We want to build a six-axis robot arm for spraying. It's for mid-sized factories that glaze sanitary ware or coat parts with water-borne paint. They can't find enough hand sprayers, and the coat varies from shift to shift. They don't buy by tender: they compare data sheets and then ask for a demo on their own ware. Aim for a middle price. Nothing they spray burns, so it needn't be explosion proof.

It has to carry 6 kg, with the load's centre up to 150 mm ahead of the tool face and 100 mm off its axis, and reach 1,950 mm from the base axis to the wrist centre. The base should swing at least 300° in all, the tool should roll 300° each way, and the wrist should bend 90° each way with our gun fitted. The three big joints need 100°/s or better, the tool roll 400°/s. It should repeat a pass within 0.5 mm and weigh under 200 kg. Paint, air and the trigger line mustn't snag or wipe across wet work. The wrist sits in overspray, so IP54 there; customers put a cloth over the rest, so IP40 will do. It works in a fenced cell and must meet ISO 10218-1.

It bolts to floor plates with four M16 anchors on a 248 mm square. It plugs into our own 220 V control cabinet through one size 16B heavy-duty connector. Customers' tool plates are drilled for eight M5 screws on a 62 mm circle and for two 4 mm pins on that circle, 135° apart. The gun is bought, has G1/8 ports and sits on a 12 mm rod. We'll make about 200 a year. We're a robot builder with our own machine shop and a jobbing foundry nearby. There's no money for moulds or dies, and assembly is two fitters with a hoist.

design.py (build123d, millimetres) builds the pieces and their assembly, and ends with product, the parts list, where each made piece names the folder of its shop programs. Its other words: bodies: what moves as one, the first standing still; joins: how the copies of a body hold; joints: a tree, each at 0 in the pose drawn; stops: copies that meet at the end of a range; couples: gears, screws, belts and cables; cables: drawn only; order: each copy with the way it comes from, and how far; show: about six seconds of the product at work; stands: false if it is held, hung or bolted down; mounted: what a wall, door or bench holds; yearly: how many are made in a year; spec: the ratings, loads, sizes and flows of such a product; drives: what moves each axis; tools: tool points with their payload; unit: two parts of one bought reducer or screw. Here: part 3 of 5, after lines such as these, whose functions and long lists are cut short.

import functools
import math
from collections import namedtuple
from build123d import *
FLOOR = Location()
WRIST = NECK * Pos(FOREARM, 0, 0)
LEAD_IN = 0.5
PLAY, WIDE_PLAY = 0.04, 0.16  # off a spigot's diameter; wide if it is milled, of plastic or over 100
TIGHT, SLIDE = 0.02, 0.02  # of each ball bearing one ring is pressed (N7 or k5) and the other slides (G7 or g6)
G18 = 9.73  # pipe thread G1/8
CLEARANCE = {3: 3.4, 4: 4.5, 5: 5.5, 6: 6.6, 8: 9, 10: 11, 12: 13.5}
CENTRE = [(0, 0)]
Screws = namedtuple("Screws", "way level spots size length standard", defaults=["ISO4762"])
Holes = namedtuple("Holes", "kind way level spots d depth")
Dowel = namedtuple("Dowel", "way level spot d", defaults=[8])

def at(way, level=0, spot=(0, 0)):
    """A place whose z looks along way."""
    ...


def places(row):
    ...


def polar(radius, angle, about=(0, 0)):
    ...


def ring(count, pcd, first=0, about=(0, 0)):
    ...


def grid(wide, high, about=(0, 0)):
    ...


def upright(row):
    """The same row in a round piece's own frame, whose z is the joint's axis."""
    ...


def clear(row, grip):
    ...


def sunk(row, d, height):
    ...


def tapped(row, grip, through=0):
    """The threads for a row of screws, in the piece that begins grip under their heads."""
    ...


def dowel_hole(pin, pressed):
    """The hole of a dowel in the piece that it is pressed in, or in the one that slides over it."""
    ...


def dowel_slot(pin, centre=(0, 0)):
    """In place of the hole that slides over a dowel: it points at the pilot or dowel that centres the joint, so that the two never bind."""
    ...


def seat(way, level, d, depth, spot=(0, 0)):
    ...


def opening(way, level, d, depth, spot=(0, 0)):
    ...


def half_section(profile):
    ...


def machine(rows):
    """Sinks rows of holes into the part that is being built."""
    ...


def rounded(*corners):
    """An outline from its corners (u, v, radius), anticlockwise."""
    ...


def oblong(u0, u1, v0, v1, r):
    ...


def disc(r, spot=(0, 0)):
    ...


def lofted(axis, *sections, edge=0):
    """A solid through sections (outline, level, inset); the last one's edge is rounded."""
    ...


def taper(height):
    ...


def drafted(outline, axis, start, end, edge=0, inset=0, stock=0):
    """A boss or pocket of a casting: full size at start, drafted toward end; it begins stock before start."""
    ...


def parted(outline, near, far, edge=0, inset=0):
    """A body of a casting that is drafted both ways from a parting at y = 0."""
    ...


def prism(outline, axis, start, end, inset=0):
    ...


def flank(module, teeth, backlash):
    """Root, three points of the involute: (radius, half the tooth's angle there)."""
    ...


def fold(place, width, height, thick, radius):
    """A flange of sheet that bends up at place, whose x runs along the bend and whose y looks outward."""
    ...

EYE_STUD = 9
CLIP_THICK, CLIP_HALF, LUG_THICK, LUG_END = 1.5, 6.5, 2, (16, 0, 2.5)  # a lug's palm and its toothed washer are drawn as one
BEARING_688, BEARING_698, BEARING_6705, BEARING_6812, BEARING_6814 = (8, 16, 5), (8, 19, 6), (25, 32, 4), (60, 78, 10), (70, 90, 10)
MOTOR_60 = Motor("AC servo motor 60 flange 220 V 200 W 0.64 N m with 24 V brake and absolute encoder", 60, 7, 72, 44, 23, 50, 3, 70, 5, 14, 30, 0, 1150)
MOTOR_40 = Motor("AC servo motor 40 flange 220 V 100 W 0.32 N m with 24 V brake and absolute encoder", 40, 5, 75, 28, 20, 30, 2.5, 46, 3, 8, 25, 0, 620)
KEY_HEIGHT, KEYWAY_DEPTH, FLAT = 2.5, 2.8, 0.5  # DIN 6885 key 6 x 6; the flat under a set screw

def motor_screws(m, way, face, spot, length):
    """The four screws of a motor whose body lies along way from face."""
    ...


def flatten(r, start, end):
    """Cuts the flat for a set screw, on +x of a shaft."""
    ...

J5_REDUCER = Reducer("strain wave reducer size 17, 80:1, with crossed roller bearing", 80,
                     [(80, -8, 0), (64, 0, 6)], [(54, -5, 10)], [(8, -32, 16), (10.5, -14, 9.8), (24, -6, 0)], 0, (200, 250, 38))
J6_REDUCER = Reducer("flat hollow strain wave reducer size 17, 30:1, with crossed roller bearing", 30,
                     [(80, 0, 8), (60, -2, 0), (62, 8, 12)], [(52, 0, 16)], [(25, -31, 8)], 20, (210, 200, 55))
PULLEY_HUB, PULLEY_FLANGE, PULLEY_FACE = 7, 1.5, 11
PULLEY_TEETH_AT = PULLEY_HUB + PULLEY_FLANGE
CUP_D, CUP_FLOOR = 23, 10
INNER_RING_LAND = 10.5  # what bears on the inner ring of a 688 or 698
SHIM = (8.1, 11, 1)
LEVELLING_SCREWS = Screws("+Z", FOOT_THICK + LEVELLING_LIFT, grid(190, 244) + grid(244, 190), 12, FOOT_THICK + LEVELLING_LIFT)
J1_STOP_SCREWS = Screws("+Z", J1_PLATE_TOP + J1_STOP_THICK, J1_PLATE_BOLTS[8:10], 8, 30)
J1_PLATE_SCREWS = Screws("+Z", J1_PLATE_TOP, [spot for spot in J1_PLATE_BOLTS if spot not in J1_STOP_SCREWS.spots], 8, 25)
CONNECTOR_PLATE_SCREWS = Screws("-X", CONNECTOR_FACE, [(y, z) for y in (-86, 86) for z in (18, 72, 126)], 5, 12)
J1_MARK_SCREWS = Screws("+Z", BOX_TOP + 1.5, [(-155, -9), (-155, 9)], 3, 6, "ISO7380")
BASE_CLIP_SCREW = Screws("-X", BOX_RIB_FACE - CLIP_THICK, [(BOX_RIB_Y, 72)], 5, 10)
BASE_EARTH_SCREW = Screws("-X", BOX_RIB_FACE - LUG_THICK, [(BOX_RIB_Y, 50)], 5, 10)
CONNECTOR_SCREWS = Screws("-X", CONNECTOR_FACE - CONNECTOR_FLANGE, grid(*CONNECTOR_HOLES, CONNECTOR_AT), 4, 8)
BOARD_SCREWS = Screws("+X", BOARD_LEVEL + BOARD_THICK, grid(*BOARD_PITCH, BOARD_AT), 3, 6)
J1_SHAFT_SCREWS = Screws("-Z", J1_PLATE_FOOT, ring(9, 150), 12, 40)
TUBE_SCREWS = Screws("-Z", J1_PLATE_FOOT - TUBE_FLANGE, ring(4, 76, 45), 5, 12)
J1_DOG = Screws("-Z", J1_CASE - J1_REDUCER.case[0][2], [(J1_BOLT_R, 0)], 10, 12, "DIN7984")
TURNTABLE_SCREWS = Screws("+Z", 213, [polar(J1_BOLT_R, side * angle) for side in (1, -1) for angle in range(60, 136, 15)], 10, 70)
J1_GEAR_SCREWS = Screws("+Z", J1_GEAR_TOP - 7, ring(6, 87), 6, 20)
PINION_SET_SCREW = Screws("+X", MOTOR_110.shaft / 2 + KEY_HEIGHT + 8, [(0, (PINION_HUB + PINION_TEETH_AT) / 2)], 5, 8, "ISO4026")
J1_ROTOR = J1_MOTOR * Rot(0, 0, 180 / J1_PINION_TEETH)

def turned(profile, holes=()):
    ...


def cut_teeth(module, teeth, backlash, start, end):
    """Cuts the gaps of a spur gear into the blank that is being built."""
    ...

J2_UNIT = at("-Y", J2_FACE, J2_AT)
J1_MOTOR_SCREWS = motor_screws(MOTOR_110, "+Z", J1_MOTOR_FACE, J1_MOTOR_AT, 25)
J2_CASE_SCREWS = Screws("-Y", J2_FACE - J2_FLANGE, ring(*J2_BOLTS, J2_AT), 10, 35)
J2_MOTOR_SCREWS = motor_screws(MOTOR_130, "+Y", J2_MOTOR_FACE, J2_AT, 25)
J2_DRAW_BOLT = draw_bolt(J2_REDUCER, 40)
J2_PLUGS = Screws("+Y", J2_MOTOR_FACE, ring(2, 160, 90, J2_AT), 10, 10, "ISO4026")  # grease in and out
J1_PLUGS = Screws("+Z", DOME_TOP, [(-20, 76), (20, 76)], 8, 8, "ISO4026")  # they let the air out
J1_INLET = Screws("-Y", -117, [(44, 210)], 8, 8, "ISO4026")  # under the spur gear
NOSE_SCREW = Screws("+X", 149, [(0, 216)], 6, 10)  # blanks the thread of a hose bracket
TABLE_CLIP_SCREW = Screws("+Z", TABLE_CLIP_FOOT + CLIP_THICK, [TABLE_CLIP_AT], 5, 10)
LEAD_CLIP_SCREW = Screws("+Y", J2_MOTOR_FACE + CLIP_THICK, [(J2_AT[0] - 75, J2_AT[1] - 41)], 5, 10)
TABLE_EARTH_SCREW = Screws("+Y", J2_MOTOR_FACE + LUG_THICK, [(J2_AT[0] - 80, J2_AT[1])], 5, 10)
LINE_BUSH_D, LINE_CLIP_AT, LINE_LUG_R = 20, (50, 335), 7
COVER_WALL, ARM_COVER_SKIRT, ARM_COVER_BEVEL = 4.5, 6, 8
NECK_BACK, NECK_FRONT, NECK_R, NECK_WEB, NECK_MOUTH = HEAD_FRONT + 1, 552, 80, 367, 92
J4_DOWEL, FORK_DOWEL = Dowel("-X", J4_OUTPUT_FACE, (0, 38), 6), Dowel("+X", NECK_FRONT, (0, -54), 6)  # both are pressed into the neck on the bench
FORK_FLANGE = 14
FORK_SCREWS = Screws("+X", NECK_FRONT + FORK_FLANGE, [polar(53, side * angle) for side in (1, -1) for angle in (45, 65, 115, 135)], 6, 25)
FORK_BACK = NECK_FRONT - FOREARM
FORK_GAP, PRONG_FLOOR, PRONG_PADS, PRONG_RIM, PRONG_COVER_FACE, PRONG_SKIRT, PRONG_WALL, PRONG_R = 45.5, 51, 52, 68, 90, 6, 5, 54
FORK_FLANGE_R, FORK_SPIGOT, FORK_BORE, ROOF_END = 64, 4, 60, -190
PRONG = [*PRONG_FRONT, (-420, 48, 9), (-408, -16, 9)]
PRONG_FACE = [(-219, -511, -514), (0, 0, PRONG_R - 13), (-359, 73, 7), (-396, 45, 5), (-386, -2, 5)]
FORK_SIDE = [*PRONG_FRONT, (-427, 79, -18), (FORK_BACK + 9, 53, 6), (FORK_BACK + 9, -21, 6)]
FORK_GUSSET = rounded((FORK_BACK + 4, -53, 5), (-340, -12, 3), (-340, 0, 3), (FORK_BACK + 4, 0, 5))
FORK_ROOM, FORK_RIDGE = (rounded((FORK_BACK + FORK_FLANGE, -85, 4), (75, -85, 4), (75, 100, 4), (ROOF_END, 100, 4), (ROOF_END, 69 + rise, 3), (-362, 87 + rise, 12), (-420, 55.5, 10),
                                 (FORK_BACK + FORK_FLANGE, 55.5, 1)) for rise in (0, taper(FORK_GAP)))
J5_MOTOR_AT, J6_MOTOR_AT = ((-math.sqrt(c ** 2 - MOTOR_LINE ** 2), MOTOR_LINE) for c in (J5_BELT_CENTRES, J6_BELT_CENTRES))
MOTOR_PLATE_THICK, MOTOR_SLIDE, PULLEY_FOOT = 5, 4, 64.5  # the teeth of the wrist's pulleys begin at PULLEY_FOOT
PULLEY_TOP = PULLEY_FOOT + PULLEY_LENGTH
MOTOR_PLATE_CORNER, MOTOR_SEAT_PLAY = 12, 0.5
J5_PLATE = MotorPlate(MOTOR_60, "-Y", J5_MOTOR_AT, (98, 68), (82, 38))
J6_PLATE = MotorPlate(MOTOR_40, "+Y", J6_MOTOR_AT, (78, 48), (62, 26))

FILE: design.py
J5_MOTOR, J6_MOTOR = at("-Y", -PRONG_PADS, J5_MOTOR_AT), at("+Y", PRONG_PADS, J6_MOTOR_AT)
J5_MOTOR_PULLEY, J6_MOTOR_PULLEY = (place * Pos(0, 0, PULLEY_FOOT - PULLEY_TEETH_AT - PRONG_PADS) for place in (J5_MOTOR, J6_MOTOR))
J5_MOTOR_SCREWS = motor_screws(MOTOR_60, "+Y", -PRONG_PADS, J5_MOTOR_AT, 12)
J6_MOTOR_SCREWS = motor_screws(MOTOR_40, "-Y", PRONG_PADS, J6_MOTOR_AT, 10)
J5_PLATE_SCREWS = Screws("-Y", -PRONG_PADS - MOTOR_PLATE_THICK, grid(*J5_PLATE.pitch, J5_MOTOR_AT), 4, 10)
J6_PLATE_SCREWS = Screws("+Y", PRONG_PADS + MOTOR_PLATE_THICK, grid(*J6_PLATE.pitch, J6_MOTOR_AT), 4, 10)
WRIST_BELT_AT = PULLEY_FOOT + PULLEY_FACE / 2
J5_UNIT, J5_INPUT_PULLEY = at("+Y", -PRONG_PADS), at("+Y", -PULLEY_TOP)
J5_BOLTS, J5_FLANGE = (8, 72, 22.5), -J5_REDUCER.case[0][1]
J5_CAP_THICK = 2.5
J5_CASE_SCREWS = Screws("-Y", -PRONG_PADS - J5_FLANGE - J5_CAP_THICK, ring(*J5_BOLTS), 3, 16, "ISO7380")
J5_CASE_HOLES = Holes("drill", "+Z", 0, ring(*J5_BOLTS), CLEARANCE[3], J5_FLANGE)
J5_BEARING_FOOT, J5_BEARING_TOP = 47, 57
PRONG_SCREW_SPOTS = [(-363, 85), (-236, 72.5), (-102, 58.5), (48, 3), (-43, -37.5), (-153, -9), (-280, -8.5), (-409, -17)]
NEAR_COVER_SCREWS, FAR_COVER_SCREWS = (Screws(way, side * (PRONG_RIM + 5), PRONG_SCREW_SPOTS, 4, 12) for way, side in (("-Y", -1), ("+Y", 1)))
GUARD_LEVEL, GUARD_THICK, GUARD_BACK, GUARD_HALF, GUARD_HIGH, BEND_R = 12, 1.5, -385, FORK_GAP - 1.5, 55, 1.5
GUARD_SCREWS = Screws("-Z", GUARD_LEVEL - GUARD_THICK, grid(172, 76, (-289, 0)), 4, 8, "ISO7380")
FORK_EARTH_SCREW = Screws("+X", FORK_BACK + FORK_FLANGE + LUG_THICK, [(0, 39)], 5, 10)
CONDUIT_D, CONDUIT_LUG, LUG_HIGH = 25, -4, 9  # a clip under a lug of the far prong holds the conduit's end, clear of the wrist's swing
CONDUIT_CLIP_SCREW = Screws("-Z", CONDUIT_LUG - CLIP_THICK, [(-100, 23)], 5, 10)
CONDUIT_CLIP = at("-Z", CONDUIT_LUG, CONDUIT_CLIP_SCREW.spots[0]) * Rot(0, 0, 90)
HOSE_EYE = Screws("+Z", 71.5, [(-179, -56)], 6, EYE_STUD)  # for a hose that is led outside
ROOT_POCKETS, ROOT_FLOOR = [rounded((FORK_BACK - 9, -15, 3), (-419, -15, 3), (-426, 22, 3), (FORK_BACK - 9, 22, 3)),
                            rounded((FORK_BACK - 9, 29, 3), (-427, 29, 3), (-433, 66, 3), (FORK_BACK - 9, 66, 3))], 56  # they leave two ribs a side
FORK_HOLD_DOWN = [(-395, 10), (-385, 52), (-140, 40), (-72, -12)]  # for the screws that hold it on the machine
PRONG_PLUGS = [at(way, side * PRONG_FLOOR, spot) for way, side in (("-Y", -1), ("+Y", 1)) for spot in FORK_HOLD_DOWN]  # they shut these holes, and keep the spray off the belts
FORK_HOLES = {
    "hold": [Holes("drill", way, side * PRONG_PADS, FORK_HOLD_DOWN, CLEARANCE[5], PRONG_PADS - FORK_GAP) for way, side in (("-Y", -1), ("+Y", 1))],
    "-Y": [seat("-Y", -PRONG_PADS, J5_REDUCER.case[1][0], PRONG_PADS - FORK_GAP), tapped(J5_CASE_SCREWS, J5_FLANGE + J5_CAP_THICK, PRONG_PADS - FORK_GAP),
           tapped(J5_PLATE_SCREWS, MOTOR_PLATE_THICK, PRONG_PADS - FORK_GAP), tapped(NEAR_COVER_SCREWS, 5)],
    "+Y": [seat("+Y", J5_BEARING_TOP, BEARING_6812[1] - TIGHT, BEARING_6812[2]), opening("+Y", J5_BEARING_FOOT, 73, J5_BEARING_FOOT - FORK_GAP),
           tapped(J6_PLATE_SCREWS, MOTOR_PLATE_THICK, PRONG_PADS - FORK_GAP), tapped(FAR_COVER_SCREWS, 5)],
    "-X": [opening("-X", FORK_BACK - FORK_SPIGOT, FORK_BORE, FORK_SPIGOT + FORK_FLANGE), Holes("drill", "-X", FORK_BACK, FORK_SCREWS.spots, CLEARANCE[6], FORK_FLANGE),
           tapped(FORK_EARTH_SCREW, LUG_THICK, FORK_FLANGE + FORK_SPIGOT), dowel_hole(FORK_DOWEL._replace(level=FORK_BACK), False)],
    "+Z": [sunk(HOSE_EYE, 18, 4), tapped(HOSE_EYE, 0)],
    "-Z": [tapped(GUARD_SCREWS, GUARD_THICK, LUG_HIGH), tapped(CONDUIT_CLIP_SCREW, CLIP_THICK, LUG_HIGH)]}


def motor_window(plate):
    (x, z), half = plate.spot, plate.motor.square / 2
    return oblong(x - half - 3, x + half + 3, z - half - 1.5, z + half + 1.5, 5)


def motor_seat(plate):
    (x, z), (long, high) = plate.spot, plate.size
    along, across = (long + MOTOR_SLIDE) / 2 + MOTOR_SEAT_PLAY, high / 2 + MOTOR_SEAT_PLAY
    return oblong(x - along, x + along, z - across, z + across, MOTOR_PLATE_CORNER + MOTOR_SEAT_PLAY)


def fork_body(stock=0):
    with BuildPart() as part:
        add(parted(FORK_SIDE, -PRONG_RIM - stock, PRONG_RIM + stock, inset=-taper(PRONG_RIM)))
        add(parted(FORK_GUSSET, -PRONG_PADS - 1, PRONG_PADS + 1))
        add(prism(disc(FORK_FLANGE_R), "X", FORK_BACK - stock, FORK_BACK + FORK_FLANGE))
        add(prism(disc((NECK_MOUTH - WIDE_PLAY) / 2 + stock), "X", FORK_BACK - FORK_SPIGOT - stock, FORK_BACK))
        for side, plate, boss in ((-1, J5_PLATE, PRONG_PADS), (1, J6_PLATE, J5_BEARING_TOP)):
            with BuildPart(mode=Mode.SUBTRACT):
                add(drafted(PRONG, "Y", side * PRONG_RIM, side * PRONG_FLOOR, 2, PRONG_WALL, stock + 1))
                for spot in PRONG_SCREW_SPOTS:
                    add(drafted(disc(5.5, spot), "Y", side * (PRONG_FLOOR - 1), side * (PRONG_RIM + stock + 2)), mode=Mode.SUBTRACT)
                add(drafted(motor_seat(plate), "Y", side * (PRONG_FLOOR - 1), side * (PRONG_PADS + stock)), mode=Mode.SUBTRACT)
                add(drafted(disc(41.5), "Y", side * (PRONG_FLOOR - 1), side * (boss + stock)), mode=Mode.SUBTRACT)
                if side < 0:
                    boss = [(HOSE_EYE.spots[0][0], HOSE_EYE.level - drop, 7) for drop in (10, 0)]
                    add(drafted(boss, "Y", 1 - PRONG_FLOOR, 5 - PRONG_RIM), mode=Mode.SUBTRACT)
            for pocket in ROOT_POCKETS:
                add(drafted(pocket, "Y", side * PRONG_RIM, side * ROOT_FLOOR, 2, stock=stock + 1), mode=Mode.SUBTRACT)
    return part.part


def fork_room():
    """The gap between the prongs, roofed over the motors."""
    with BuildPart() as part:
        add(lofted("Y", (FORK_ROOM, -FORK_GAP, 0), (FORK_RIDGE, 0, 0), (FORK_ROOM, FORK_GAP, 0)))
        for row, level in ((GUARD_SCREWS, GUARD_LEVEL), (CONDUIT_CLIP_SCREW, CONDUIT_LUG)):
            for x, y in row.spots:
                add(prism([(x, y, 6), (x, math.copysign(FORK_GAP + 2, y), 6)], "Z", level, level + LUG_HIGH), mode=Mode.SUBTRACT)
    return part.part


def make_fork():
    with BuildPart() as part:
        add(fork_body())
        add(fork_room(), mode=Mode.SUBTRACT)
        for side, plate in ((-1, J5_PLATE), (1, J6_PLATE)):
            add(prism(motor_seat(plate), "Y", side * PRONG_PADS, side * PRONG_RIM), mode=Mode.SUBTRACT)
            add(prism(motor_window(plate), "Y", side * (FORK_GAP - 0.5), side * PRONG_PADS), mode=Mode.SUBTRACT)
        machine(sum(FORK_HOLES.values(), []))
    return part.part


def prong_cover_body(side, stock=0):
    return lofted("Y", (PRONG, side * (PRONG_RIM - stock), -taper(stock)), (PRONG, side * (PRONG_RIM + PRONG_SKIRT), taper(PRONG_SKIRT)), (PRONG_FACE, side * PRONG_COVER_FACE, 0), edge=3)


def prong_cover_room(side, stock=0):
    skirt, wall = PRONG_SKIRT - 1.5, COVER_WALL - 0.5
    with BuildPart() as part:
        add(lofted("Y", (PRONG, side * (PRONG_RIM - stock - 1), wall - taper(stock + 1)), (PRONG, side * (PRONG_RIM + skirt), wall + taper(skirt)), (PRONG_FACE, side * (PRONG_COVER_FACE - wall), 2), edge=2))
        for spot in PRONG_SCREW_SPOTS:
            add(drafted(disc(7.5, spot), "Y", side * PRONG_COVER_FACE, side * (PRONG_RIM - stock - 1)), mode=Mode.SUBTRACT)
    return part.part


def prong_cover_holes(row):
    return [sunk(row, 8, PRONG_COVER_FACE - abs(row.level)), clear(row, 5)]


def make_near_cover():
    with BuildPart() as part:
        add(prong_cover_body(-1))
        add(prong_cover_room(-1), mode=Mode.SUBTRACT)
        machine(prong_cover_holes(NEAR_COVER_SCREWS))
    return part.part


def make_far_cover():
    with BuildPart() as part:
        add(mirror(make_near_cover(), Plane.XZ, mode=Mode.PRIVATE))
    return part.part


def motor_plate_holes(plate):
    return [Holes("tap", "+Z", MOTOR_PLATE_THICK, ring(4, plate.motor.pcd, 45), plate.motor.screw, MOTOR_PLATE_THICK)]

def motor_plate_blank(plate):
    with BuildSketch() as blank:
        RectangleRounded(*plate.size, MOTOR_PLATE_CORNER)
        Circle(plate.motor.pilot / 2 + 0.15, mode=Mode.SUBTRACT)
        with Locations(*grid(*plate.pitch)):
            SlotCenterToCenter(MOTOR_SLIDE, CLEARANCE[4], mode=Mode.SUBTRACT)
    return blank.sketch


def motor_plate(plate):
    with BuildPart() as part:
        extrude(motor_plate_blank(plate), MOTOR_PLATE_THICK)
        machine(motor_plate_holes(plate))
    return part.part


def make_j5_motor_plate():
    return motor_plate(J5_PLATE)


def make_j6_motor_plate():
    return motor_plate(J6_PLATE)


GUARD_BEND = ROOF_END - 1 - GUARD_THICK - BEND_R


def make_motor_guard():
    with BuildPart() as part:
        with BuildSketch():
            with Locations(((GUARD_BACK + GUARD_BEND) / 2, 0)):
                Rectangle(GUARD_BEND - GUARD_BACK, 2 * GUARD_HALF)
            with Locations(*GUARD_SCREWS.spots):
                Circle(CLEARANCE[4] / 2, mode=Mode.SUBTRACT)
        extrude(amount=GUARD_THICK)
        add(fold(Pos(GUARD_BEND, 0) * Rot(0, 0, -90), 2 * GUARD_HALF, GUARD_HIGH, GUARD_THICK, BEND_R))
    return part.part


# ---------------------------------------------------------------- Wrist and the J6 train

WRIST_HALF, WRIST_FRONT, WRIST_CHEEK_R = FORK_GAP - 1.5, 60, 42
WRIST_SIDE = [(0, 0, WRIST_CHEEK_R), (38, -39, 10), (WRIST_FRONT - 1, -48, 1), (WRIST_FRONT - 1, 57, 1), (53, 52, 6)]
HOSE_GAP = (-34, 12, 31)  # from y, to y, up to x
J6_MODULE, J6_GEAR_TEETH, J6_PINION_TEETH, J6_BACKLASH = 1, 42, 18, 0.05
TRANSFER_AT = (J6_MODULE * (J6_GEAR_TEETH + J6_PINION_TEETH) / 2, 0)
MITRE_TEETH, MITRE_FACE, MITRE_BACK, MITRE_HUB = 20, 4.2, 17, 15
MITRE_ROOM, END_CAP_THICK, SLEEVE_SEAL = 42, 7, (19, 27, 4)  # end cap and lip seal shut the gears' grease off from the hose gap
SMALL_SEAT, CROSS_SEAT, J5_INPUT_SEAT = (BEARING_688[1] + SLIDE / 2) / 2, (BEARING_698[1] + SLIDE / 2) / 2, (BEARING_698[1] - TIGHT / 2) / 2  # radii
JOURNAL, SHAFT_END = (BEARING_688[0] + 0.4 * TIGHT) / 2, (BEARING_688[0] - PLAY) / 2
J6_TEETH_FROM, J6_TEETH_TO, J6_GEAR_HUB_FROM, TRANSFER_BEARING = 51, 58, 43, 30
J5_OUTPUT_FACE = -PRONG_PADS + J5_REDUCER.output[0][2]
J5_OUTPUT_SCREWS = Screws("+Y", HOSE_GAP[0], ring(8, 33, 22.5), 4, 14)
J5_OUTPUT_THREADS = Holes("blind tap", "+Z", J5_REDUCER.output[0][2], J5_OUTPUT_SCREWS.spots, 4, 8)
TRUNNION_END, NOSE_END, NOSE_R, NOSE_BORE = PULLEY_FOOT - 2, PULLEY_TOP - CUP_FLOOR - SHIM[2], CUP_D / 2 - 0.5, 16.5  # the nose that carries a bearing inside a cup pulley
J5_OUTPUT_RELIEF = opening("+Z", J5_REDUCER.output[0][2], NOSE_BORE, 0.5)  # the output shuts in the outer ring of the 698 before it, and clears the inner
J6_INPUT_BEARINGS, J6_INPUT_SEAT = [J6_GEAR_HUB_FROM - 1 - BEARING_6705[2], WRIST_FRONT + 2], BEARING_6705[1] - TIGHT / 2  # one each side of the J6 gear
J6_SHIM = (28, 31.9, 0.9)  # between the front one's outer ring and the reducer's case
SLEEVE_SEAL_FOOT = J6_INPUT_BEARINGS[0] - 1 - SLEEVE_SEAL[2]  # it stands clear of the bearing's inner ring and of the input's end
MITRE_PLUG, SPUR_PLUG = Screws("-X", 0.5 - WRIST_CHEEK_R, [TRANSFER_AT], 6, 6, "ISO4026"), Screws("-Z", -48.5, [(48, 0)], 6, 6, "ISO4026")  # grease in and out
# Two acetal shoes form a bell mouth before the J6 sleeve: the tubes lie round them when J5 swings
SHOE_R, SHOE_GAP, SHOE_SIDES, GAP_CORNER = 20, 15, (-25, 11.5), 9
SHOE_LEVELS, SHOE_X = [side * (SHOE_R + SHOE_GAP / 2) for side in (1, -1)], HOSE_GAP[2] - GAP_CORNER
SHOE = [(SHOE_X, 0, SHOE_R), (HOSE_GAP[2] - 1, 1 - SHOE_R, 1), (HOSE_GAP[2] - 1, SHOE_R - 1, 1)]
SHOE_RELIEF = HOSE_GAP[1] - GAP_CORNER  # beyond this it is cut back to clear the gap's corner
SHOE_ROW = Screws("-X", HOSE_GAP[2] - 12, [(-18, 7), (-18, -7)], 4, 20)
SHOE_SCREWS = SHOE_ROW._replace(spots=[(y, level + z) for level in SHOE_LEVELS for y, z in SHOE_ROW.spots])
SHOE_HOLES = [sunk(SHOE_ROW, 8, 17), clear(SHOE_ROW, 12)]
TRUNNION_SCREWS = Screws("+Y", 57.5, ring(6, 51, 30), 3, 20)
J6_FLANGE_TOP, J6_FACE, J6_CUP_R, J6_CUP_TOP, TOOL_FACE = 73, 69, 47.5, 93, 96
J6_HOUSING_SCREWS = Screws("+X", J6_FLANGE_TOP, [(36, -41), (16, 50), (-16, 50), (-36, -41)], 4, 20)
J6_DOWELS = [(-22, 38), (-22, -38)]
WRIST_HOLES = {
    "-Y": [seat("-Y", -WRIST_HALF, J5_REDUCER.output[0][0], WRIST_HALF + J5_OUTPUT_FACE), seat("-Y", J5_OUTPUT_FACE, 2 * J5_INPUT_SEAT, BEARING_698[2]),
           opening("-Y", J5_OUTPUT_FACE + BEARING_698[2], NOSE_BORE, 0.5), clear(J5_OUTPUT_SCREWS, HOSE_GAP[0] - J5_OUTPUT_FACE)],
    "+Y": [seat("+Y", WRIST_HALF, MITRE_ROOM, WRIST_HALF - HOSE_GAP[1]), tapped(TRUNNION_SCREWS, TRUNNION_SCREWS.level - WRIST_HALF)],
    "+X": [opening("+X", WRIST_FRONT, 47, WRIST_FRONT - J6_GEAR_HUB_FROM + 1), opening("+X", WRIST_FRONT, 22, WRIST_FRONT - J6_TEETH_FROM + 1, TRANSFER_AT),
           seat("+X", J6_TEETH_FROM - 1, 2 * SMALL_SEAT, J6_TEETH_FROM - 1 - TRANSFER_BEARING, TRANSFER_AT), Holes("drill", "+X", TRANSFER_BEARING, [TRANSFER_AT], 13, 11),
           seat("+X", J6_GEAR_HUB_FROM - 1, J6_INPUT_SEAT, BEARING_6705[2]), seat("+X", J6_INPUT_BEARINGS[0], SLEEVE_SEAL[1], J6_INPUT_BEARINGS[0] - SLEEVE_SEAL_FOOT),
           opening("+X", SLEEVE_SEAL_FOOT, 20, SLEEVE_SEAL_FOOT - SHOE_X),
           tapped(J6_HOUSING_SCREWS, J6_FLANGE_TOP - WRIST_FRONT), Holes("dowel", "+X", WRIST_FRONT, J6_DOWELS, 4, 6)],
    "jig": [tapped(SHOE_SCREWS, 12), Holes("tap", "-X", -WRIST_CHEEK_R, MITRE_PLUG.spots, 6, 22), Holes("tap", "-Z", -49, SPUR_PLUG.spots, 6, 26)]}


def make_wrist_body():
    with BuildPart() as part:
        add(prism(WRIST_SIDE, "Y", -WRIST_HALF, WRIST_HALF))
        add(prism(oblong(-60, HOSE_GAP[2], *HOSE_GAP[:2], GAP_CORNER), "Z", -60, 60), mode=Mode.SUBTRACT)
        machine(sum(WRIST_HOLES.values(), []))
    return part.part


def make_hose_shoe():
    with BuildPart() as part:
        add(prism(SHOE, "Y", *SHOE_SIDES))
        add(prism(oblong(SHOE_X, SHOE_X + SHOE_R, -2 * SHOE_R, 2 * SHOE_R, 1), "Y", SHOE_RELIEF, HOSE_GAP[1]), mode=Mode.SUBTRACT)
        machine(SHOE_HOLES)
    return part.part


# The J5 input runs in a bearing in the wrist's cheek and one in this cap, whose z looks out along -y
J5_CAP_FOOT, J5_CAP_PILOT, J5_CAP_BEARING = PRONG_PADS + J5_FLANGE, (40, 1.5), NOSE_END - SHIM[2] - BEARING_698[2]
J5_CAP = [(J5_INPUT_SEAT, J5_CAP_FOOT - J5_CAP_PILOT[1], LEAD_IN), ((J5_CAP_PILOT[0] - SLIDE) / 2, J5_CAP_FOOT - J5_CAP_PILOT[1], 0.3), ((J5_CAP_PILOT[0] - SLIDE) / 2, J5_CAP_FOOT),
          (J5_REDUCER.case[0][0] / 2, J5_CAP_FOOT), (J5_REDUCER.case[0][0] / 2, J5_CAP_FOOT + J5_CAP_THICK, 0.3), (NOSE_R, J5_CAP_FOOT + J5_CAP_THICK), (NOSE_R, NOSE_END, 0.3),
          (NOSE_BORE / 2, NOSE_END), (NOSE_BORE / 2, NOSE_END - SHIM[2]), (J5_INPUT_SEAT, NOSE_END - SHIM[2])]
J5_CAP_HOLES = [Holes("drill", "+Z", J5_CAP_FOOT + J5_CAP_THICK, ring(*J5_BOLTS), CLEARANCE[3], J5_CAP_THICK)]
J5_CAP_SEAT = opening("-Z", -J5_FLANGE, J5_CAP_PILOT[0], J5_CAP_PILOT[1] + 0.2)
CROSS_BEARINGS = [TRANSFER_AT[0] + MITRE_BACK + 2, NOSE_END - BEARING_698[2]]
TRUNNION_R = (BEARING_6812[0] - SLIDE) / 2  # it floats in its bearing: the crossed roller alone locates the wrist
TRUNNION = [(CROSS_SEAT, WRIST_HALF - 2.5, LEAD_IN), ((MITRE_ROOM - PLAY) / 2, WRIST_HALF - 2.5, LEAD_IN), ((MITRE_ROOM - PLAY) / 2, WRIST_HALF), (TRUNNION_R, WRIST_HALF, LEAD_IN),
            (TRUNNION_R, J5_BEARING_TOP + 0.3), (32.5, J5_BEARING_TOP + 0.3), (32.5, TRUNNION_END, LEAD_IN), (NOSE_R, TRUNNION_END), (NOSE_R, NOSE_END, 0.3), (CROSS_SEAT, NOSE_END, 0.3),
            (CROSS_SEAT, CROSS_BEARINGS[1]), (NOSE_BORE / 2, CROSS_BEARINGS[1]), (NOSE_BORE / 2, CROSS_BEARINGS[0] + BEARING_698[2]), (CROSS_SEAT, CROSS_BEARINGS[0] + BEARING_698[2])]
TRUNNION_HOLES = [sunk(upright(TRUNNION_SCREWS), 6, TRUNNION_END - TRUNNION_SCREWS.level), clear(upright(TRUNNION_SCREWS), TRUNNION_SCREWS.level - WRIST_HALF)]
CROSS_FROM, CROSS_TO = TRANSFER_AT[0] + 7, PULLEY_TOP
CROSS_SHAFT = [(0, CROSS_FROM), (SHAFT_END, CROSS_FROM, LEAD_IN), (SHAFT_END, TRANSFER_AT[0] + MITRE_BACK), (INNER_RING_LAND / 2, TRANSFER_AT[0] + MITRE_BACK), (INNER_RING_LAND / 2, CROSS_BEARINGS[0]),
               (JOURNAL, CROSS_BEARINGS[0]), (JOURNAL, NOSE_END), (SHAFT_END, NOSE_END + 1), (SHAFT_END, CROSS_TO, LEAD_IN), (0, CROSS_TO)]
CROSS_FLATS = [(TRANSFER_AT[0] + 11, TRANSFER_AT[0] + MITRE_BACK - 0.5), (PULLEY_TOP - PULLEY_HUB, PULLEY_TOP + 1)]
TRANSFER_SHAFT = [(0, 7), (SHAFT_END, 7, LEAD_IN), (SHAFT_END, TRANSFER_BEARING - 1), (JOURNAL, TRANSFER_BEARING), (JOURNAL, TRANSFER_BEARING + 5),
                  (INNER_RING_LAND / 2, TRANSFER_BEARING + 5), (INNER_RING_LAND / 2, J6_TEETH_FROM), (J6_MODULE * (J6_PINION_TEETH / 2 + 1), J6_TEETH_FROM),
                  (J6_MODULE * (J6_PINION_TEETH / 2 + 1), J6_TEETH_TO), (INNER_RING_LAND / 2, J6_TEETH_TO), (INNER_RING_LAND / 2, WRIST_FRONT), (JOURNAL, WRIST_FRONT), (JOURNAL, WRIST_FRONT + 5, LEAD_IN), (0, WRIST_FRONT + 5)]
TRANSFER_FLATS = [(11, MITRE_BACK - 0.5)]
# It stands between the mitre gear and the bearing: it sets the mounting distance and takes the thrust
MITRE_SPACER = [(BEARING_688[0] / 2, MITRE_BACK, 0.2), (INNER_RING_LAND / 2, MITRE_BACK, 0.2), (INNER_RING_LAND / 2, TRANSFER_BEARING, 0.2), (BEARING_688[0] / 2, TRANSFER_BEARING, 0.2)]
J6_GEAR_HUB_R, J6_GEAR_BORE = 19, J6_REDUCER.input[0][0]
# A land on each side of the gear reaches the inner ring of a 6705: they hold the reducer's input against the thrust of its wave generator, both ways
J6_GEAR_LAND_R, J6_GEAR_FLOAT = 13.5, 0.1
J6_GEAR_FROM, J6_GEAR_TO = J6_INPUT_BEARINGS[0] + BEARING_6705[2] + J6_GEAR_FLOAT, J6_INPUT_BEARINGS[1] - J6_GEAR_FLOAT
J6_GEAR = [(J6_GEAR_BORE / 2, J6_GEAR_FROM, 0.3), (J6_GEAR_LAND_R, J6_GEAR_FROM), (J6_GEAR_LAND_R, J6_GEAR_HUB_FROM),
           (J6_GEAR_HUB_R, J6_GEAR_HUB_FROM, LEAD_IN), (J6_GEAR_HUB_R, J6_TEETH_FROM), (J6_MODULE * (J6_GEAR_TEETH / 2 + 1), J6_TEETH_FROM),
           (J6_MODULE * (J6_GEAR_TEETH / 2 + 1), J6_TEETH_TO), (J6_GEAR_LAND_R, J6_TEETH_TO, LEAD_IN), (J6_GEAR_LAND_R, J6_GEAR_TO), (J6_GEAR_BORE / 2, J6_GEAR_TO, 0.3)]
J6_GEAR_SET_SCREW = Screws("+X", J6_GEAR_BORE / 2 - FLAT + 6, [(0, (J6_GEAR_HUB_FROM + J6_TEETH_FROM) / 2)], 4, 6, "ISO4026")
J6_GEAR_HOLES = [Holes("tap", "+X", J6_GEAR_HUB_R, J6_GEAR_SET_SCREW.spots, 4, 7)]
MITRE_SET_SCREW = Screws("+X", MITRE_HUB / 2, [(0, 14)], 3, 4, "ISO4026")
MITRE_THREAD = Holes("tap", "+X", MITRE_HUB / 2, MITRE_SET_SCREW.spots, 3, 4.5)
TRANSFER = at("+X", 0, TRANSFER_AT)
CROSS = at("+Y") * Rot(0, 0, 180 / MITRE_TEETH)
TRANSFER_MITRE, CROSS_MITRE, CROSS_PULLEY = TRANSFER, CROSS * Pos(0, 0, TRANSFER_AT[0]), CROSS * Pos(0, 0, PULLEY_TOP) * Rot(180, 0, 0)
J6_UNIT, J6_INPUT = at("+X", J6_FACE), at("+X") * Rot(0, 0, 180 / J6_GEAR_TEETH)


def make_trunnion():
    return turned(TRUNNION, TRUNNION_HOLES)


def make_j5_cap():
    return turned(J5_CAP, J5_CAP_HOLES)


def make_mitre_spacer():
    return turned(MITRE_SPACER)


def make_cross_shaft():
    with BuildPart() as part:
        revolve(half_section(CROSS_SHAFT))
        for start, end in CROSS_FLATS:
            flatten(4, start, end)
    return part.part


def make_transfer_shaft():
    with BuildPart() as part:
        revolve(half_section(TRANSFER_SHAFT))
        cut_teeth(J6_MODULE, J6_PINION_TEETH, J6_BACKLASH, J6_TEETH_FROM, J6_TEETH_TO)
        for start, end in TRANSFER_FLATS:
            flatten(4, start, end)
    return part.part


def make_j6_gear():
    with BuildPart() as part:
        revolve(half_section(J6_GEAR))
        cut_teeth(J6_MODULE, J6_GEAR_TEETH, J6_BACKLASH, J6_TEETH_FROM, J6_TEETH_TO)
        machine(J6_GEAR_HOLES)
    return part.part


def mitre_gear():
    """Stock mitre gear, module 1: the cone's apex at the origin, a tooth on +x."""
    r, lean = MITRE_TEETH / 2, math.sqrt(0.5)
    cone, virtual = r / lean, MITRE_TEETH / lean
    inner = 1 - MITRE_FACE / cone
    back = lambda height, across=0: Vector(r + height * lean, across, r - height * lean)
    side = [polar(radius, 180 / virtual - half) for radius, half in flank(1, virtual, 0.1)]
    side = [(u - virtual / 2, v) for u, v in [side[0], *side[2:]]] + [(1.6, side[-1][1] + 0.3)]
    gap = [back(u, v) for u, v in side] + [back(u, -v) for u, v in reversed(side)]
    tip, root = back(1), back(-1.6)
    with BuildPart() as part:
        revolve(half_section([(4, root.Z * inner), (root.X * inner, root.Z * inner), (tip.X * inner, tip.Z * inner), (tip.X, tip.Z), (root.X, root.Z), (MITRE_HUB / 2, root.Z), (MITRE_HUB / 2, MITRE_BACK), (4, MITRE_BACK)]))
        with PolarLocations(0, MITRE_TEETH, 180 / MITRE_TEETH):
            add(Solid.make_loft([Wire.make_polygon([p * share for p in gap]) for share in (inner - 0.05, 1.05)], ruled=True), mode=Mode.SUBTRACT)
        machine([MITRE_THREAD])
    return part.part


# J6 housing and tool flange: their own z is the J6 axis
J6_HOUSING = [(36, -41, 8), (34, 26, 10), (16, 50, 8), (-16, 50, 8), (-34, 26, 10), (-36, -41, 8)]
J6_BOLTS, J6_FLANGE, J6_SEAL = (8, 72, 22.5), J6_REDUCER.case[0][2], (72, 84, 7)
J6_CASE_SCREWS = Screws("+X", J6_FACE + J6_FLANGE, ring(*J6_BOLTS), 3, 16)
J6_CASE_HOLES = Holes("drill", "+Z", J6_FLANGE, ring(*J6_BOLTS), CLEARANCE[3], J6_FLANGE)
J6_TICKS, J6_TICK_SIZE = [(83, y) for y in (-3, 3)], (14, 1, 0.4)  # on its near flat
END_FLOAT = 0.05  # behind the transfer shaft's front bearing
J6_HOUSING_HOLES = {
    "+Z": [seat("+Z", J6_CUP_TOP, *J6_SEAL[1:]), opening("+Z", J6_CUP_TOP - J6_SEAL[2], 81, J6_CUP_TOP - J6_SEAL[2] - J6_FACE), seat("+Z", J6_FACE, J6_REDUCER.case[1][0], 2.2),
           seat("+Z", J6_FACE - 2.2, J6_INPUT_SEAT, J6_FACE - 2.2 - J6_INPUT_BEARINGS[1]), opening("+Z", J6_INPUT_BEARINGS[1], 30, J6_INPUT_BEARINGS[1] - WRIST_FRONT),
           tapped(upright(J6_CASE_SCREWS), J6_FLANGE, J6_FACE - WRIST_FRONT), clear(upright(J6_HOUSING_SCREWS), J6_FLANGE_TOP - WRIST_FRONT)],
    "-Z": [seat("-Z", WRIST_FRONT, 2 * SMALL_SEAT, BEARING_688[2] + END_FLOAT, TRANSFER_AT), opening("-Z", WRIST_FRONT + BEARING_688[2] + END_FLOAT, 13, 0.5, TRANSFER_AT),
           dowel_hole(Dowel("+Z", WRIST_FRONT, J6_DOWELS[0], 4), False), dowel_slot(Dowel("+Z", WRIST_FRONT, J6_DOWELS[1], 4), J6_DOWELS[0])]}
J6_OUTPUT_FACE, J6_SLEEVE_D, J6_SLEEVE_BORE = J6_FACE + J6_REDUCER.output[0][2], 19.5, 16
FLANGE_SCREWS = Screws("+X", TOOL_FACE - 5, ring(6, 40), 4, 12)
J6_OUTPUT_THREADS = Holes("blind tap", "+Z", J6_REDUCER.output[0][2], FLANGE_SCREWS.spots, 4, 8)
TOOL_PLATE = 10
TOOL_SCREWS = Screws("+X", TOOL_FACE + TOOL_PLATE, ring(8, 62, 22.5), 5, 16)
TOOL_DOWELS = [polar(31, angle) for angle in (0, 135)]  # not opposite: the tool fits one way only
TOOL_FLANGE = [(J6_SLEEVE_D / 2, J6_OUTPUT_FACE, LEAD_IN), (26, J6_OUTPUT_FACE), (26, J6_OUTPUT_FACE - 3, LEAD_IN), (J6_SEAL[0] / 2, J6_OUTPUT_FACE - 3, 1), (J6_SEAL[0] / 2, TOOL_FACE, LEAD_IN),
               (12, TOOL_FACE), (12, TOOL_FACE - 3), (J6_SLEEVE_D / 2, TOOL_FACE - 3, LEAD_IN)]
TOOL_FLANGE_HOLES = [sunk(upright(FLANGE_SCREWS), 8, 5), clear(upright(FLANGE_SCREWS), FLANGE_SCREWS.level - J6_OUTPUT_FACE), Holes("blind tap", "+Z", TOOL_FACE, TOOL_SCREWS.spots, 5, 10),
                     Holes("dowel", "+Z", TOOL_FACE, TOOL_DOWELS, 4, 6)]
J6_POINT = Holes("point", "-X", -J6_SEAL[0] / 2, [(0, TOOL_FACE - 1.5)], 1.5, 0.3)
# Only its last 8 mm are tight, and the tool bracket shuts its collar in.
J6_SLEEVE = [(J6_SLEEVE_BORE / 2, HOSE_GAP[2] + 0.5, 0.7), (SLEEVE_SEAL[0] / 2, HOSE_GAP[2] + 0.5, LEAD_IN), (SLEEVE_SEAL[0] / 2, J6_OUTPUT_FACE - 1), (J6_SLEEVE_D / 2 + 0.04, J6_OUTPUT_FACE),
             (J6_SLEEVE_D / 2 + 0.04, TOOL_FACE - 3), (11.8, TOOL_FACE - 3), (11.8, TOOL_FACE - 0.2), (J6_SLEEVE_BORE / 2, TOOL_FACE - 0.2, 1)]


def j6_cup():
    with BuildSketch() as cup:
        Circle(J6_CUP_R)
        Rectangle(2 * WRIST_HALF, 3 * J6_CUP_R, mode=Mode.INTERSECT)
    return cup.sketch


def make_j6_housing():
    with BuildPart() as part:
        add(prism(J6_HOUSING, "Z", WRIST_FRONT, J6_FLANGE_TOP))
        extrude(j6_cup().moved(Pos(0, 0, J6_FLANGE_TOP)), J6_CUP_TOP - J6_FLANGE_TOP)
        long, wide, deep = J6_TICK_SIZE
        for z, y in J6_TICKS:
            add(prism([(y, z + side * long / 2, wide / 2) for side in (-1, 1)], "X", -WRIST_HALF, deep - WRIST_HALF), mode=Mode.SUBTRACT)
        machine(sum(J6_HOUSING_HOLES.values(), []))
    return part.part


def make_tool_flange():
    return turned(TOOL_FLANGE, [*TOOL_FLANGE_HOLES, J6_POINT])


def make_j6_sleeve():
    return turned(J6_SLEEVE)


# ---------------------------------------------------------------- Tool: valve block, post, clamp, arm and gun

BLOCK_HALF, BLOCK_TOP, BLOCK_FOOT, BLOCK_FRONT, HOOD_THICK = 42.5, 43, -56, 186, 1.5
POST_AT, POST_D, POST_SHANK, POST_BORE, CLAMP_TOP, POST_END = (149, 0), 57, 28, 18, -84, -124
CLAMP_FROM, CLAMP_TO, CLAMP_FOOT, CLAMP_HALF, CLAMP_GAP = 119, 179, -126, 33, 0.5
TUBE_LEVEL, TUBE_WINDOW = -106, 16  # the tubes leave the post between the clamp's two rows of screws
TUBE_WAY = oblong(POST_AT[0] - 9, CLAMP_TO + 8, TUBE_LEVEL - TUBE_WINDOW / 2, TUBE_LEVEL + TUBE_WINDOW / 2, 5)
GUN_ARM_BACK = 105
GUN_ARM = rounded((GUN_ARM_BACK, -135, 3), (165, -135, 2), (169, -132.5, 5), (194, -132.5, 5), (198, -135, 2), (250, -135, 2),
                  (262, -127, 2), (262, -116, 2), (186, -116, 2), (186, CLAMP_FOOT, 5), (113.5, CLAMP_FOOT, 5),
                  (113.5, -116, 5), (CLAMP_FROM, -111, 2), (CLAMP_FROM, -97, 2), (113.5, -92, 5), (113.5, -63, 2), (GUN_ARM_BACK, -63, 2))
GUN_ARM_SIDES = (-24, 26)
ROD_AT, ROD_D, ROD_FOOT, ROD_TOP = (250, 17), 12, -116, -50
POST_SCREWS = Screws("+Z", BLOCK_FOOT + TOOL_PLATE, ring(4, 42, 45, POST_AT), 5, 20)
CLAMP_SCREWS = Screws("-Y", -CLAMP_HALF + 5, grid(38, 26, (POST_AT[0], TUBE_LEVEL)), 5, 40)
GUN_ARM_SCREWS = Screws("-Z", -132, [(140, 20), (158, 20)], 5, 16)
GUN_ARM_BACK_SCREW = Screws("-X", GUN_ARM_BACK, [(15, -104)], 6, 25)
ROD_SCREW = Screws("-Z", -127, [ROD_AT], 6, 20)
VALVE_AT, VALVE_SIZE = (130, 32), (34, 18, 52)
VALVE_SCREWS = Screws("-Z", BLOCK_FOOT, [(VALVE_AT[0] + side * 8, VALVE_AT[1]) for side in (-1, 1)], 4, 16)
VALVE_THREADS = Holes("blind tap", "-Z", 0, [(-8, 0), (8, 0)], 4, 8)
VALVE_PORTS = Holes("blind tap", "-Y", -VALVE_SIZE[1] / 2, [(-8, 20), (8, 20)], 6, 7)  # air in, air out; it vents under the hood
VALVE = Pos(*VALVE_AT, BLOCK_FOOT + TOOL_PLATE)
TOOL_EARTH_SCREW = Screws("+Z", BLOCK_FOOT + TOOL_PLATE + LUG_THICK, [(130, -30)], 5, 10)
TOOL_BUSH = at("+X", TOOL_FACE + TOOL_PLATE)  # in the bracket's bore: it turns the lines with J6, so that no twist reaches fittings, valve or lug
HOOD_SPOTS = [(TOOL_FACE + TOOL_PLATE / 2, 26), (TOOL_FACE + TOOL_PLATE / 2, -28), (171, BLOCK_FOOT + TOOL_PLATE / 2)]
NEAR_HOOD_SCREWS, FAR_HOOD_SCREWS = (Screws(way, side * (BLOCK_HALF + HOOD_THICK), HOOD_SPOTS, 3, 6, "ISO7380") for way, side in (("-Y", -1), ("+Y", 1)))
TOOL_BRACKET_HOLES = {
    "-X": [Holes("drill", "-X", TOOL_FACE, TOOL_SCREWS.spots, CLEARANCE[5], TOOL_PLATE), Holes("drill", "-X", TOOL_FACE, CENTRE, LINE_BUSH_D, TOOL_PLATE),
           dowel_hole(Dowel("+X", TOOL_FACE, TOOL_DOWELS[0], 4), False), dowel_slot(Dowel("+X", TOOL_FACE, TOOL_DOWELS[1], 4), TOOL_DOWELS[0])],
    "-Z": [clear(POST_SCREWS, TOOL_PLATE), Holes("drill", "-Z", BLOCK_FOOT, [POST_AT], 20, TOOL_PLATE), clear(VALVE_SCREWS, TOOL_PLATE), tapped(TOOL_EARTH_SCREW, LUG_THICK, TOOL_PLATE)],
    "Y": [tapped(NEAR_HOOD_SCREWS, HOOD_THICK), tapped(FAR_HOOD_SCREWS, HOOD_THICK)]}
POST = [(POST_BORE / 2, POST_END, 1), (POST_SHANK / 2, POST_END, LEAD_IN), (POST_SHANK / 2, CLAMP_TOP), (POST_D / 2, CLAMP_TOP, LEAD_IN), (POST_D / 2, BLOCK_FOOT, LEAD_IN), (POST_BORE / 2, BLOCK_FOOT, 1)]
POST_HOLES = [tapped(POST_SCREWS._replace(spots=ring(4, 42, 45)), TOOL_PLATE), Holes("drill", "+X", POST_SHANK / 2, [(0, TUBE_LEVEL)], TUBE_WINDOW, 10)]
CLAMP_BORE = Holes("mill", "+Z", CLAMP_TOP, [POST_AT], POST_SHANK, CLAMP_TOP - CLAMP_FOOT + 0.5)
CLAMP_BLOCK_HOLES = [tapped(CLAMP_SCREWS, CLAMP_HALF - 5 + CLAMP_GAP), tapped(GUN_ARM_SCREWS, 6), tapped(GUN_ARM_BACK_SCREW, CLAMP_FROM - GUN_ARM_BACK)]
CLAMP_CAP_HOLES = [sunk(CLAMP_SCREWS, 9.5, 5), clear(CLAMP_SCREWS, CLAMP_HALF - 5 - CLAMP_GAP)]
GUN_ARM_HOLES = {"-Z": [sunk(GUN_ARM_SCREWS, 9.5, 3), clear(GUN_ARM_SCREWS, 6), sunk(ROD_SCREW, 11, 8), clear(ROD_SCREW, ROD_FOOT - ROD_SCREW.level)],
                 "-X": [clear(GUN_ARM_BACK_SCREW, CLAMP_FROM - GUN_ARM_BACK)], "-Y": [Holes("blind tap", "-Y", GUN_ARM_SIDES[0], [(215, -123), (235, -123)], 4, 8)]}
GUN_ROD = [(0, ROD_FOOT), ((ROD_D - PLAY) / 2, ROD_FOOT, 0.3), ((ROD_D - PLAY) / 2, ROD_TOP, 1), (0, ROD_TOP)]
GUN_ROD_HOLES = [tapped(ROD_SCREW._replace(spots=CENTRE), ROD_FOOT - ROD_SCREW.level)]
GUN_AXIS = Pos(236, 0, -61) * Rot(0, 98, 0)  # z runs from the gun's back to its nozzle
GUN_SET_SCREW = Screws("+Y", ROD_AT[1] + (ROD_D - PLAY) / 2 + 6, [(ROD_AT[0], -62)], 6, 6, "ISO4026")
GUN_THREAD = Holes("tap", "+Y", 31, GUN_SET_SCREW.spots, 6, 8)
GUN_INLETS = Holes("blind tap", "-X", 264, [(-6, -92), (4, -83)], G18, 7)  # atomising air, paint
GUN_TRIGGER_PORT = Holes("blind tap", "-X", 235, [(0, -62)], 6, 7)  # air here draws the needle back; its spring shuts it
AIR_INLET, PAINT_INLET = places(GUN_INLETS)
AIR_FITTINGS = [*[VALVE * place for place in places(VALVE_PORTS)], *places(GUN_TRIGGER_PORT)]


def make_tool_bracket():
    with BuildPart() as part:
        with BuildSketch(Plane.XZ):
            Polygon((TOOL_FACE, BLOCK_FOOT), (BLOCK_FRONT - 0.5, BLOCK_FOOT), (BLOCK_FRONT - 0.5, BLOCK_FOOT + TOOL_PLATE), (TOOL_FACE + TOOL_PLATE, BLOCK_FOOT + TOOL_PLATE),
                    (TOOL_FACE + TOOL_PLATE, BLOCK_TOP - BEND_R), (TOOL_FACE, BLOCK_TOP - BEND_R), align=None)
        extrude(amount=BLOCK_HALF, both=True)
        machine(sum(TOOL_BRACKET_HOLES.values(), []))
    return part.part


HOOD = at("-Z", BLOCK_TOP + HOOD_THICK)  # its own z looks down from the top's outside
HOOD_DEEP, HOOD_BEND_X, HOOD_BEND_Y = BLOCK_TOP + HOOD_THICK - BLOCK_FOOT, BLOCK_FRONT - BEND_R, BLOCK_HALF - BEND_R


def make_tool_hood():
    middle, long = (TOOL_FACE + HOOD_BEND_X) / 2, HOOD_BEND_X - TOOL_FACE
    with BuildPart() as part:
        with BuildSketch():
            with Locations((middle, 0)):
                Rectangle(long, 2 * HOOD_BEND_Y)
        extrude(amount=HOOD_THICK)
        for side in (1, -1):
            add(fold(Pos(middle, side * HOOD_BEND_Y) * Rot(0, 0, 90 - 90 * side), long, HOOD_DEEP, HOOD_THICK, BEND_R))
        add(fold(Pos(HOOD_BEND_X, 0) * Rot(0, 0, -90), 2 * HOOD_BEND_Y, HOOD_DEEP, HOOD_THICK, BEND_R))
        with BuildSketch(Plane.XZ):
            with Locations(*[(x, BLOCK_TOP + HOOD_THICK - z) for x, z in HOOD_SPOTS]):
                Circle(CLEARANCE[3] / 2)
        extrude(amount=BLOCK_HALF + 2 * HOOD_THICK, both=True, mode=Mode.SUBTRACT)
    return part.part


def make_tool_post():
    return turned(POST, POST_HOLES)


def clamp_half(side, holes):
    with BuildPart() as part:
        add(prism(oblong(CLAMP_FROM, CLAMP_TO, CLAMP_FOOT + 0.5 * (side < 0), CLAMP_TOP, 2), "Y", side * CLAMP_GAP, side * CLAMP_HALF))
        add(prism(TUBE_WAY, "Y", 0, side * TUBE_WINDOW / 2), mode=Mode.SUBTRACT)
        machine([CLAMP_BORE, *holes])
    return part.part


def make_clamp_block():
    return clamp_half(1, CLAMP_BLOCK_HOLES)


def make_clamp_cap():
    return clamp_half(-1, CLAMP_CAP_HOLES)


def make_gun_arm():
    with BuildPart() as part:
        add(prism(GUN_ARM, "Y", *GUN_ARM_SIDES))
        machine(sum(GUN_ARM_HOLES.values(), []))
    return part.part


def make_gun_rod():
    return turned(GUN_ROD, GUN_ROD_HOLES)


def valve():
    with BuildPart() as part:
        Box(*VALVE_SIZE[:2], 28, align=(Align.CENTER, Align.CENTER, Align.MIN))
        Cylinder(8.5, VALVE_SIZE[2], align=(Align.CENTER, Align.CENTER, Align.MIN))
        machine([VALVE_THREADS, VALVE_PORTS])
    return part.part


def spray_gun():
    barrel = [(0, 26), (9, 26), (9, 70), (11, 70), (11, 86), (14, 86), (14, 108, 2), (8, 108), (8, 116), (3, 138), (3, 143), (0, 143)]
    needle = [(0, 0), (7.5, 0, 2), (7.5, 12), (6, 12), (6, 15), (8, 15), (8, 68), (6, 68), (3, 92), (0, 92)]
    stub = [(0, 0), (6.5, 0), (6.5, 16), (4.5, 16), (4.5, 36), (7, 36), (7, 42, 1), (0, 42)]
    with BuildPart() as part:
        add(prism(rounded((235, -74, 2), (268, -76, 2), (268, -53, 2), (235, -50, 2)), "Y", -12, 31))
        add(prism(rounded((264, -100, 3), (280, -100, 3), (284, -88, 3), (304, -88, 3), (307, -60, 3), (298, -50, 3), (264, -55, 3)), "Y", -14, 11))
        for place, profile in ((GUN_AXIS, barrel), (Pos(275, 0, -35) * Rot(0, 115, 0), needle), (Pos(325, 0, -85) * Rot(0, 181, 0), stub), (Pos(296, -2, -82) * Rot(0, 197, 0), stub)):
            add(Solid.revolve(half_section(profile), 360, Axis.Z).moved(place))
        machine([Holes("drill", "+Z", -45, [ROD_AT], ROD_D, 35), GUN_THREAD, GUN_INLETS, GUN_TRIGGER_PORT])
    return part.part


def push_in_fitting(tube, thread=G18):
    r, body = tube / 2, max(tube / 2 + 3, thread / 2 + 1.5)
    with BuildPart() as part:
        revolve(half_section([(r - 1, -5), (thread / 2, -5), (thread / 2, 0), (body, 0), (body, 7), (r + 0.1, 7), (r + 0.1, 2), (r - 1, 2)]))
    return part.part


def pipe_plug():
    with BuildPart() as part:
        revolve(half_section([(0, -5), (G18 / 2, -5, LEAD_IN), (G18 / 2, 0), (0, 0)]))
        with BuildSketch():
            RegularPolygon(2.5, 6, major_radius=False)
        extrude(amount=-3, mode=Mode.SUBTRACT)
    return part.part


def air_cock():
    with BuildPart() as part:
        revolve(half_section([(2, -5), (G18 / 2, -5), (G18 / 2, 0), (6.5, 0), (6.5, 8), (8, 8), (8, 22, 1.5), (5, 22), (5, 28), (3.1, 28), (3.1, 20), (2, 20)]))
    return part.part


# ---------------------------------------------------------------- Fasteners: name: (body, frames, row)

# Cap screws are of class 12.9. Every screw but the earth and levelling screws is set with medium thread locker.
MITRES = [WRIST * TRANSFER_MITRE, WRIST * CROSS_MITRE]
FASTENERS = {
    "Levelling screw": ("base", FLOOR, LEVELLING_SCREWS),
    "Connector plate screw": ("base", FLOOR, CONNECTOR_PLATE_SCREWS),

    "Connector screw": ("base", FLOOR, CONNECTOR_SCREWS),
    "Board screw": ("base", FLOOR, BOARD_SCREWS),
    "J1 mark screw": ("base", FLOOR, J1_MARK_SCREWS),
    "Base clip screw": ("base", FLOOR, BASE_CLIP_SCREW),
    "Base earth screw": ("base", FLOOR, BASE_EARTH_SCREW),
    "J1 plate screw": ("base", FLOOR, J1_PLATE_SCREWS),
    "J1 stop screw": ("base", FLOOR, J1_STOP_SCREWS),
    "J1 shaft screw": ("base", FLOOR, J1_SHAFT_SCREWS),
    "Cable tube screw": ("base", FLOOR, TUBE_SCREWS),
    "J1 gear screw": ("J1 gear", FLOOR, J1_GEAR_SCREWS),
    "J1 pinion set screw": ("J1 rotor", J1_ROTOR, PINION_SET_SCREW),
    "Turntable screw": ("turntable", FLOOR, TURNTABLE_SCREWS),
    "J1 dog": ("turntable", FLOOR, J1_DOG),
    "Nose screw": ("turntable", FLOOR, NOSE_SCREW),
    "J1 motor screw": ("turntable", FLOOR, J1_MOTOR_SCREWS),
    "J1 grease plug": ("turntable", FLOOR, J1_PLUGS),
    "J1 inlet plug": ("turntable", FLOOR, J1_INLET),
    "Turntable clip screw": ("turntable", FLOOR, TABLE_CLIP_SCREW),
    "Lead clip screw": ("turntable", FLOOR, LEAD_CLIP_SCREW),
    "Turntable earth screw": ("turntable", FLOOR, TABLE_EARTH_SCREW),
    "J2 case screw": ("turntable", FLOOR, J2_CASE_SCREWS),
    "J2 motor screw": ("turntable", FLOOR, J2_MOTOR_SCREWS),
    "J2 grease plug": ("turntable", FLOOR, J2_PLUGS),
    "J2 draw bolt": ("J2 rotor", J2_UNIT, J2_DRAW_BOLT),
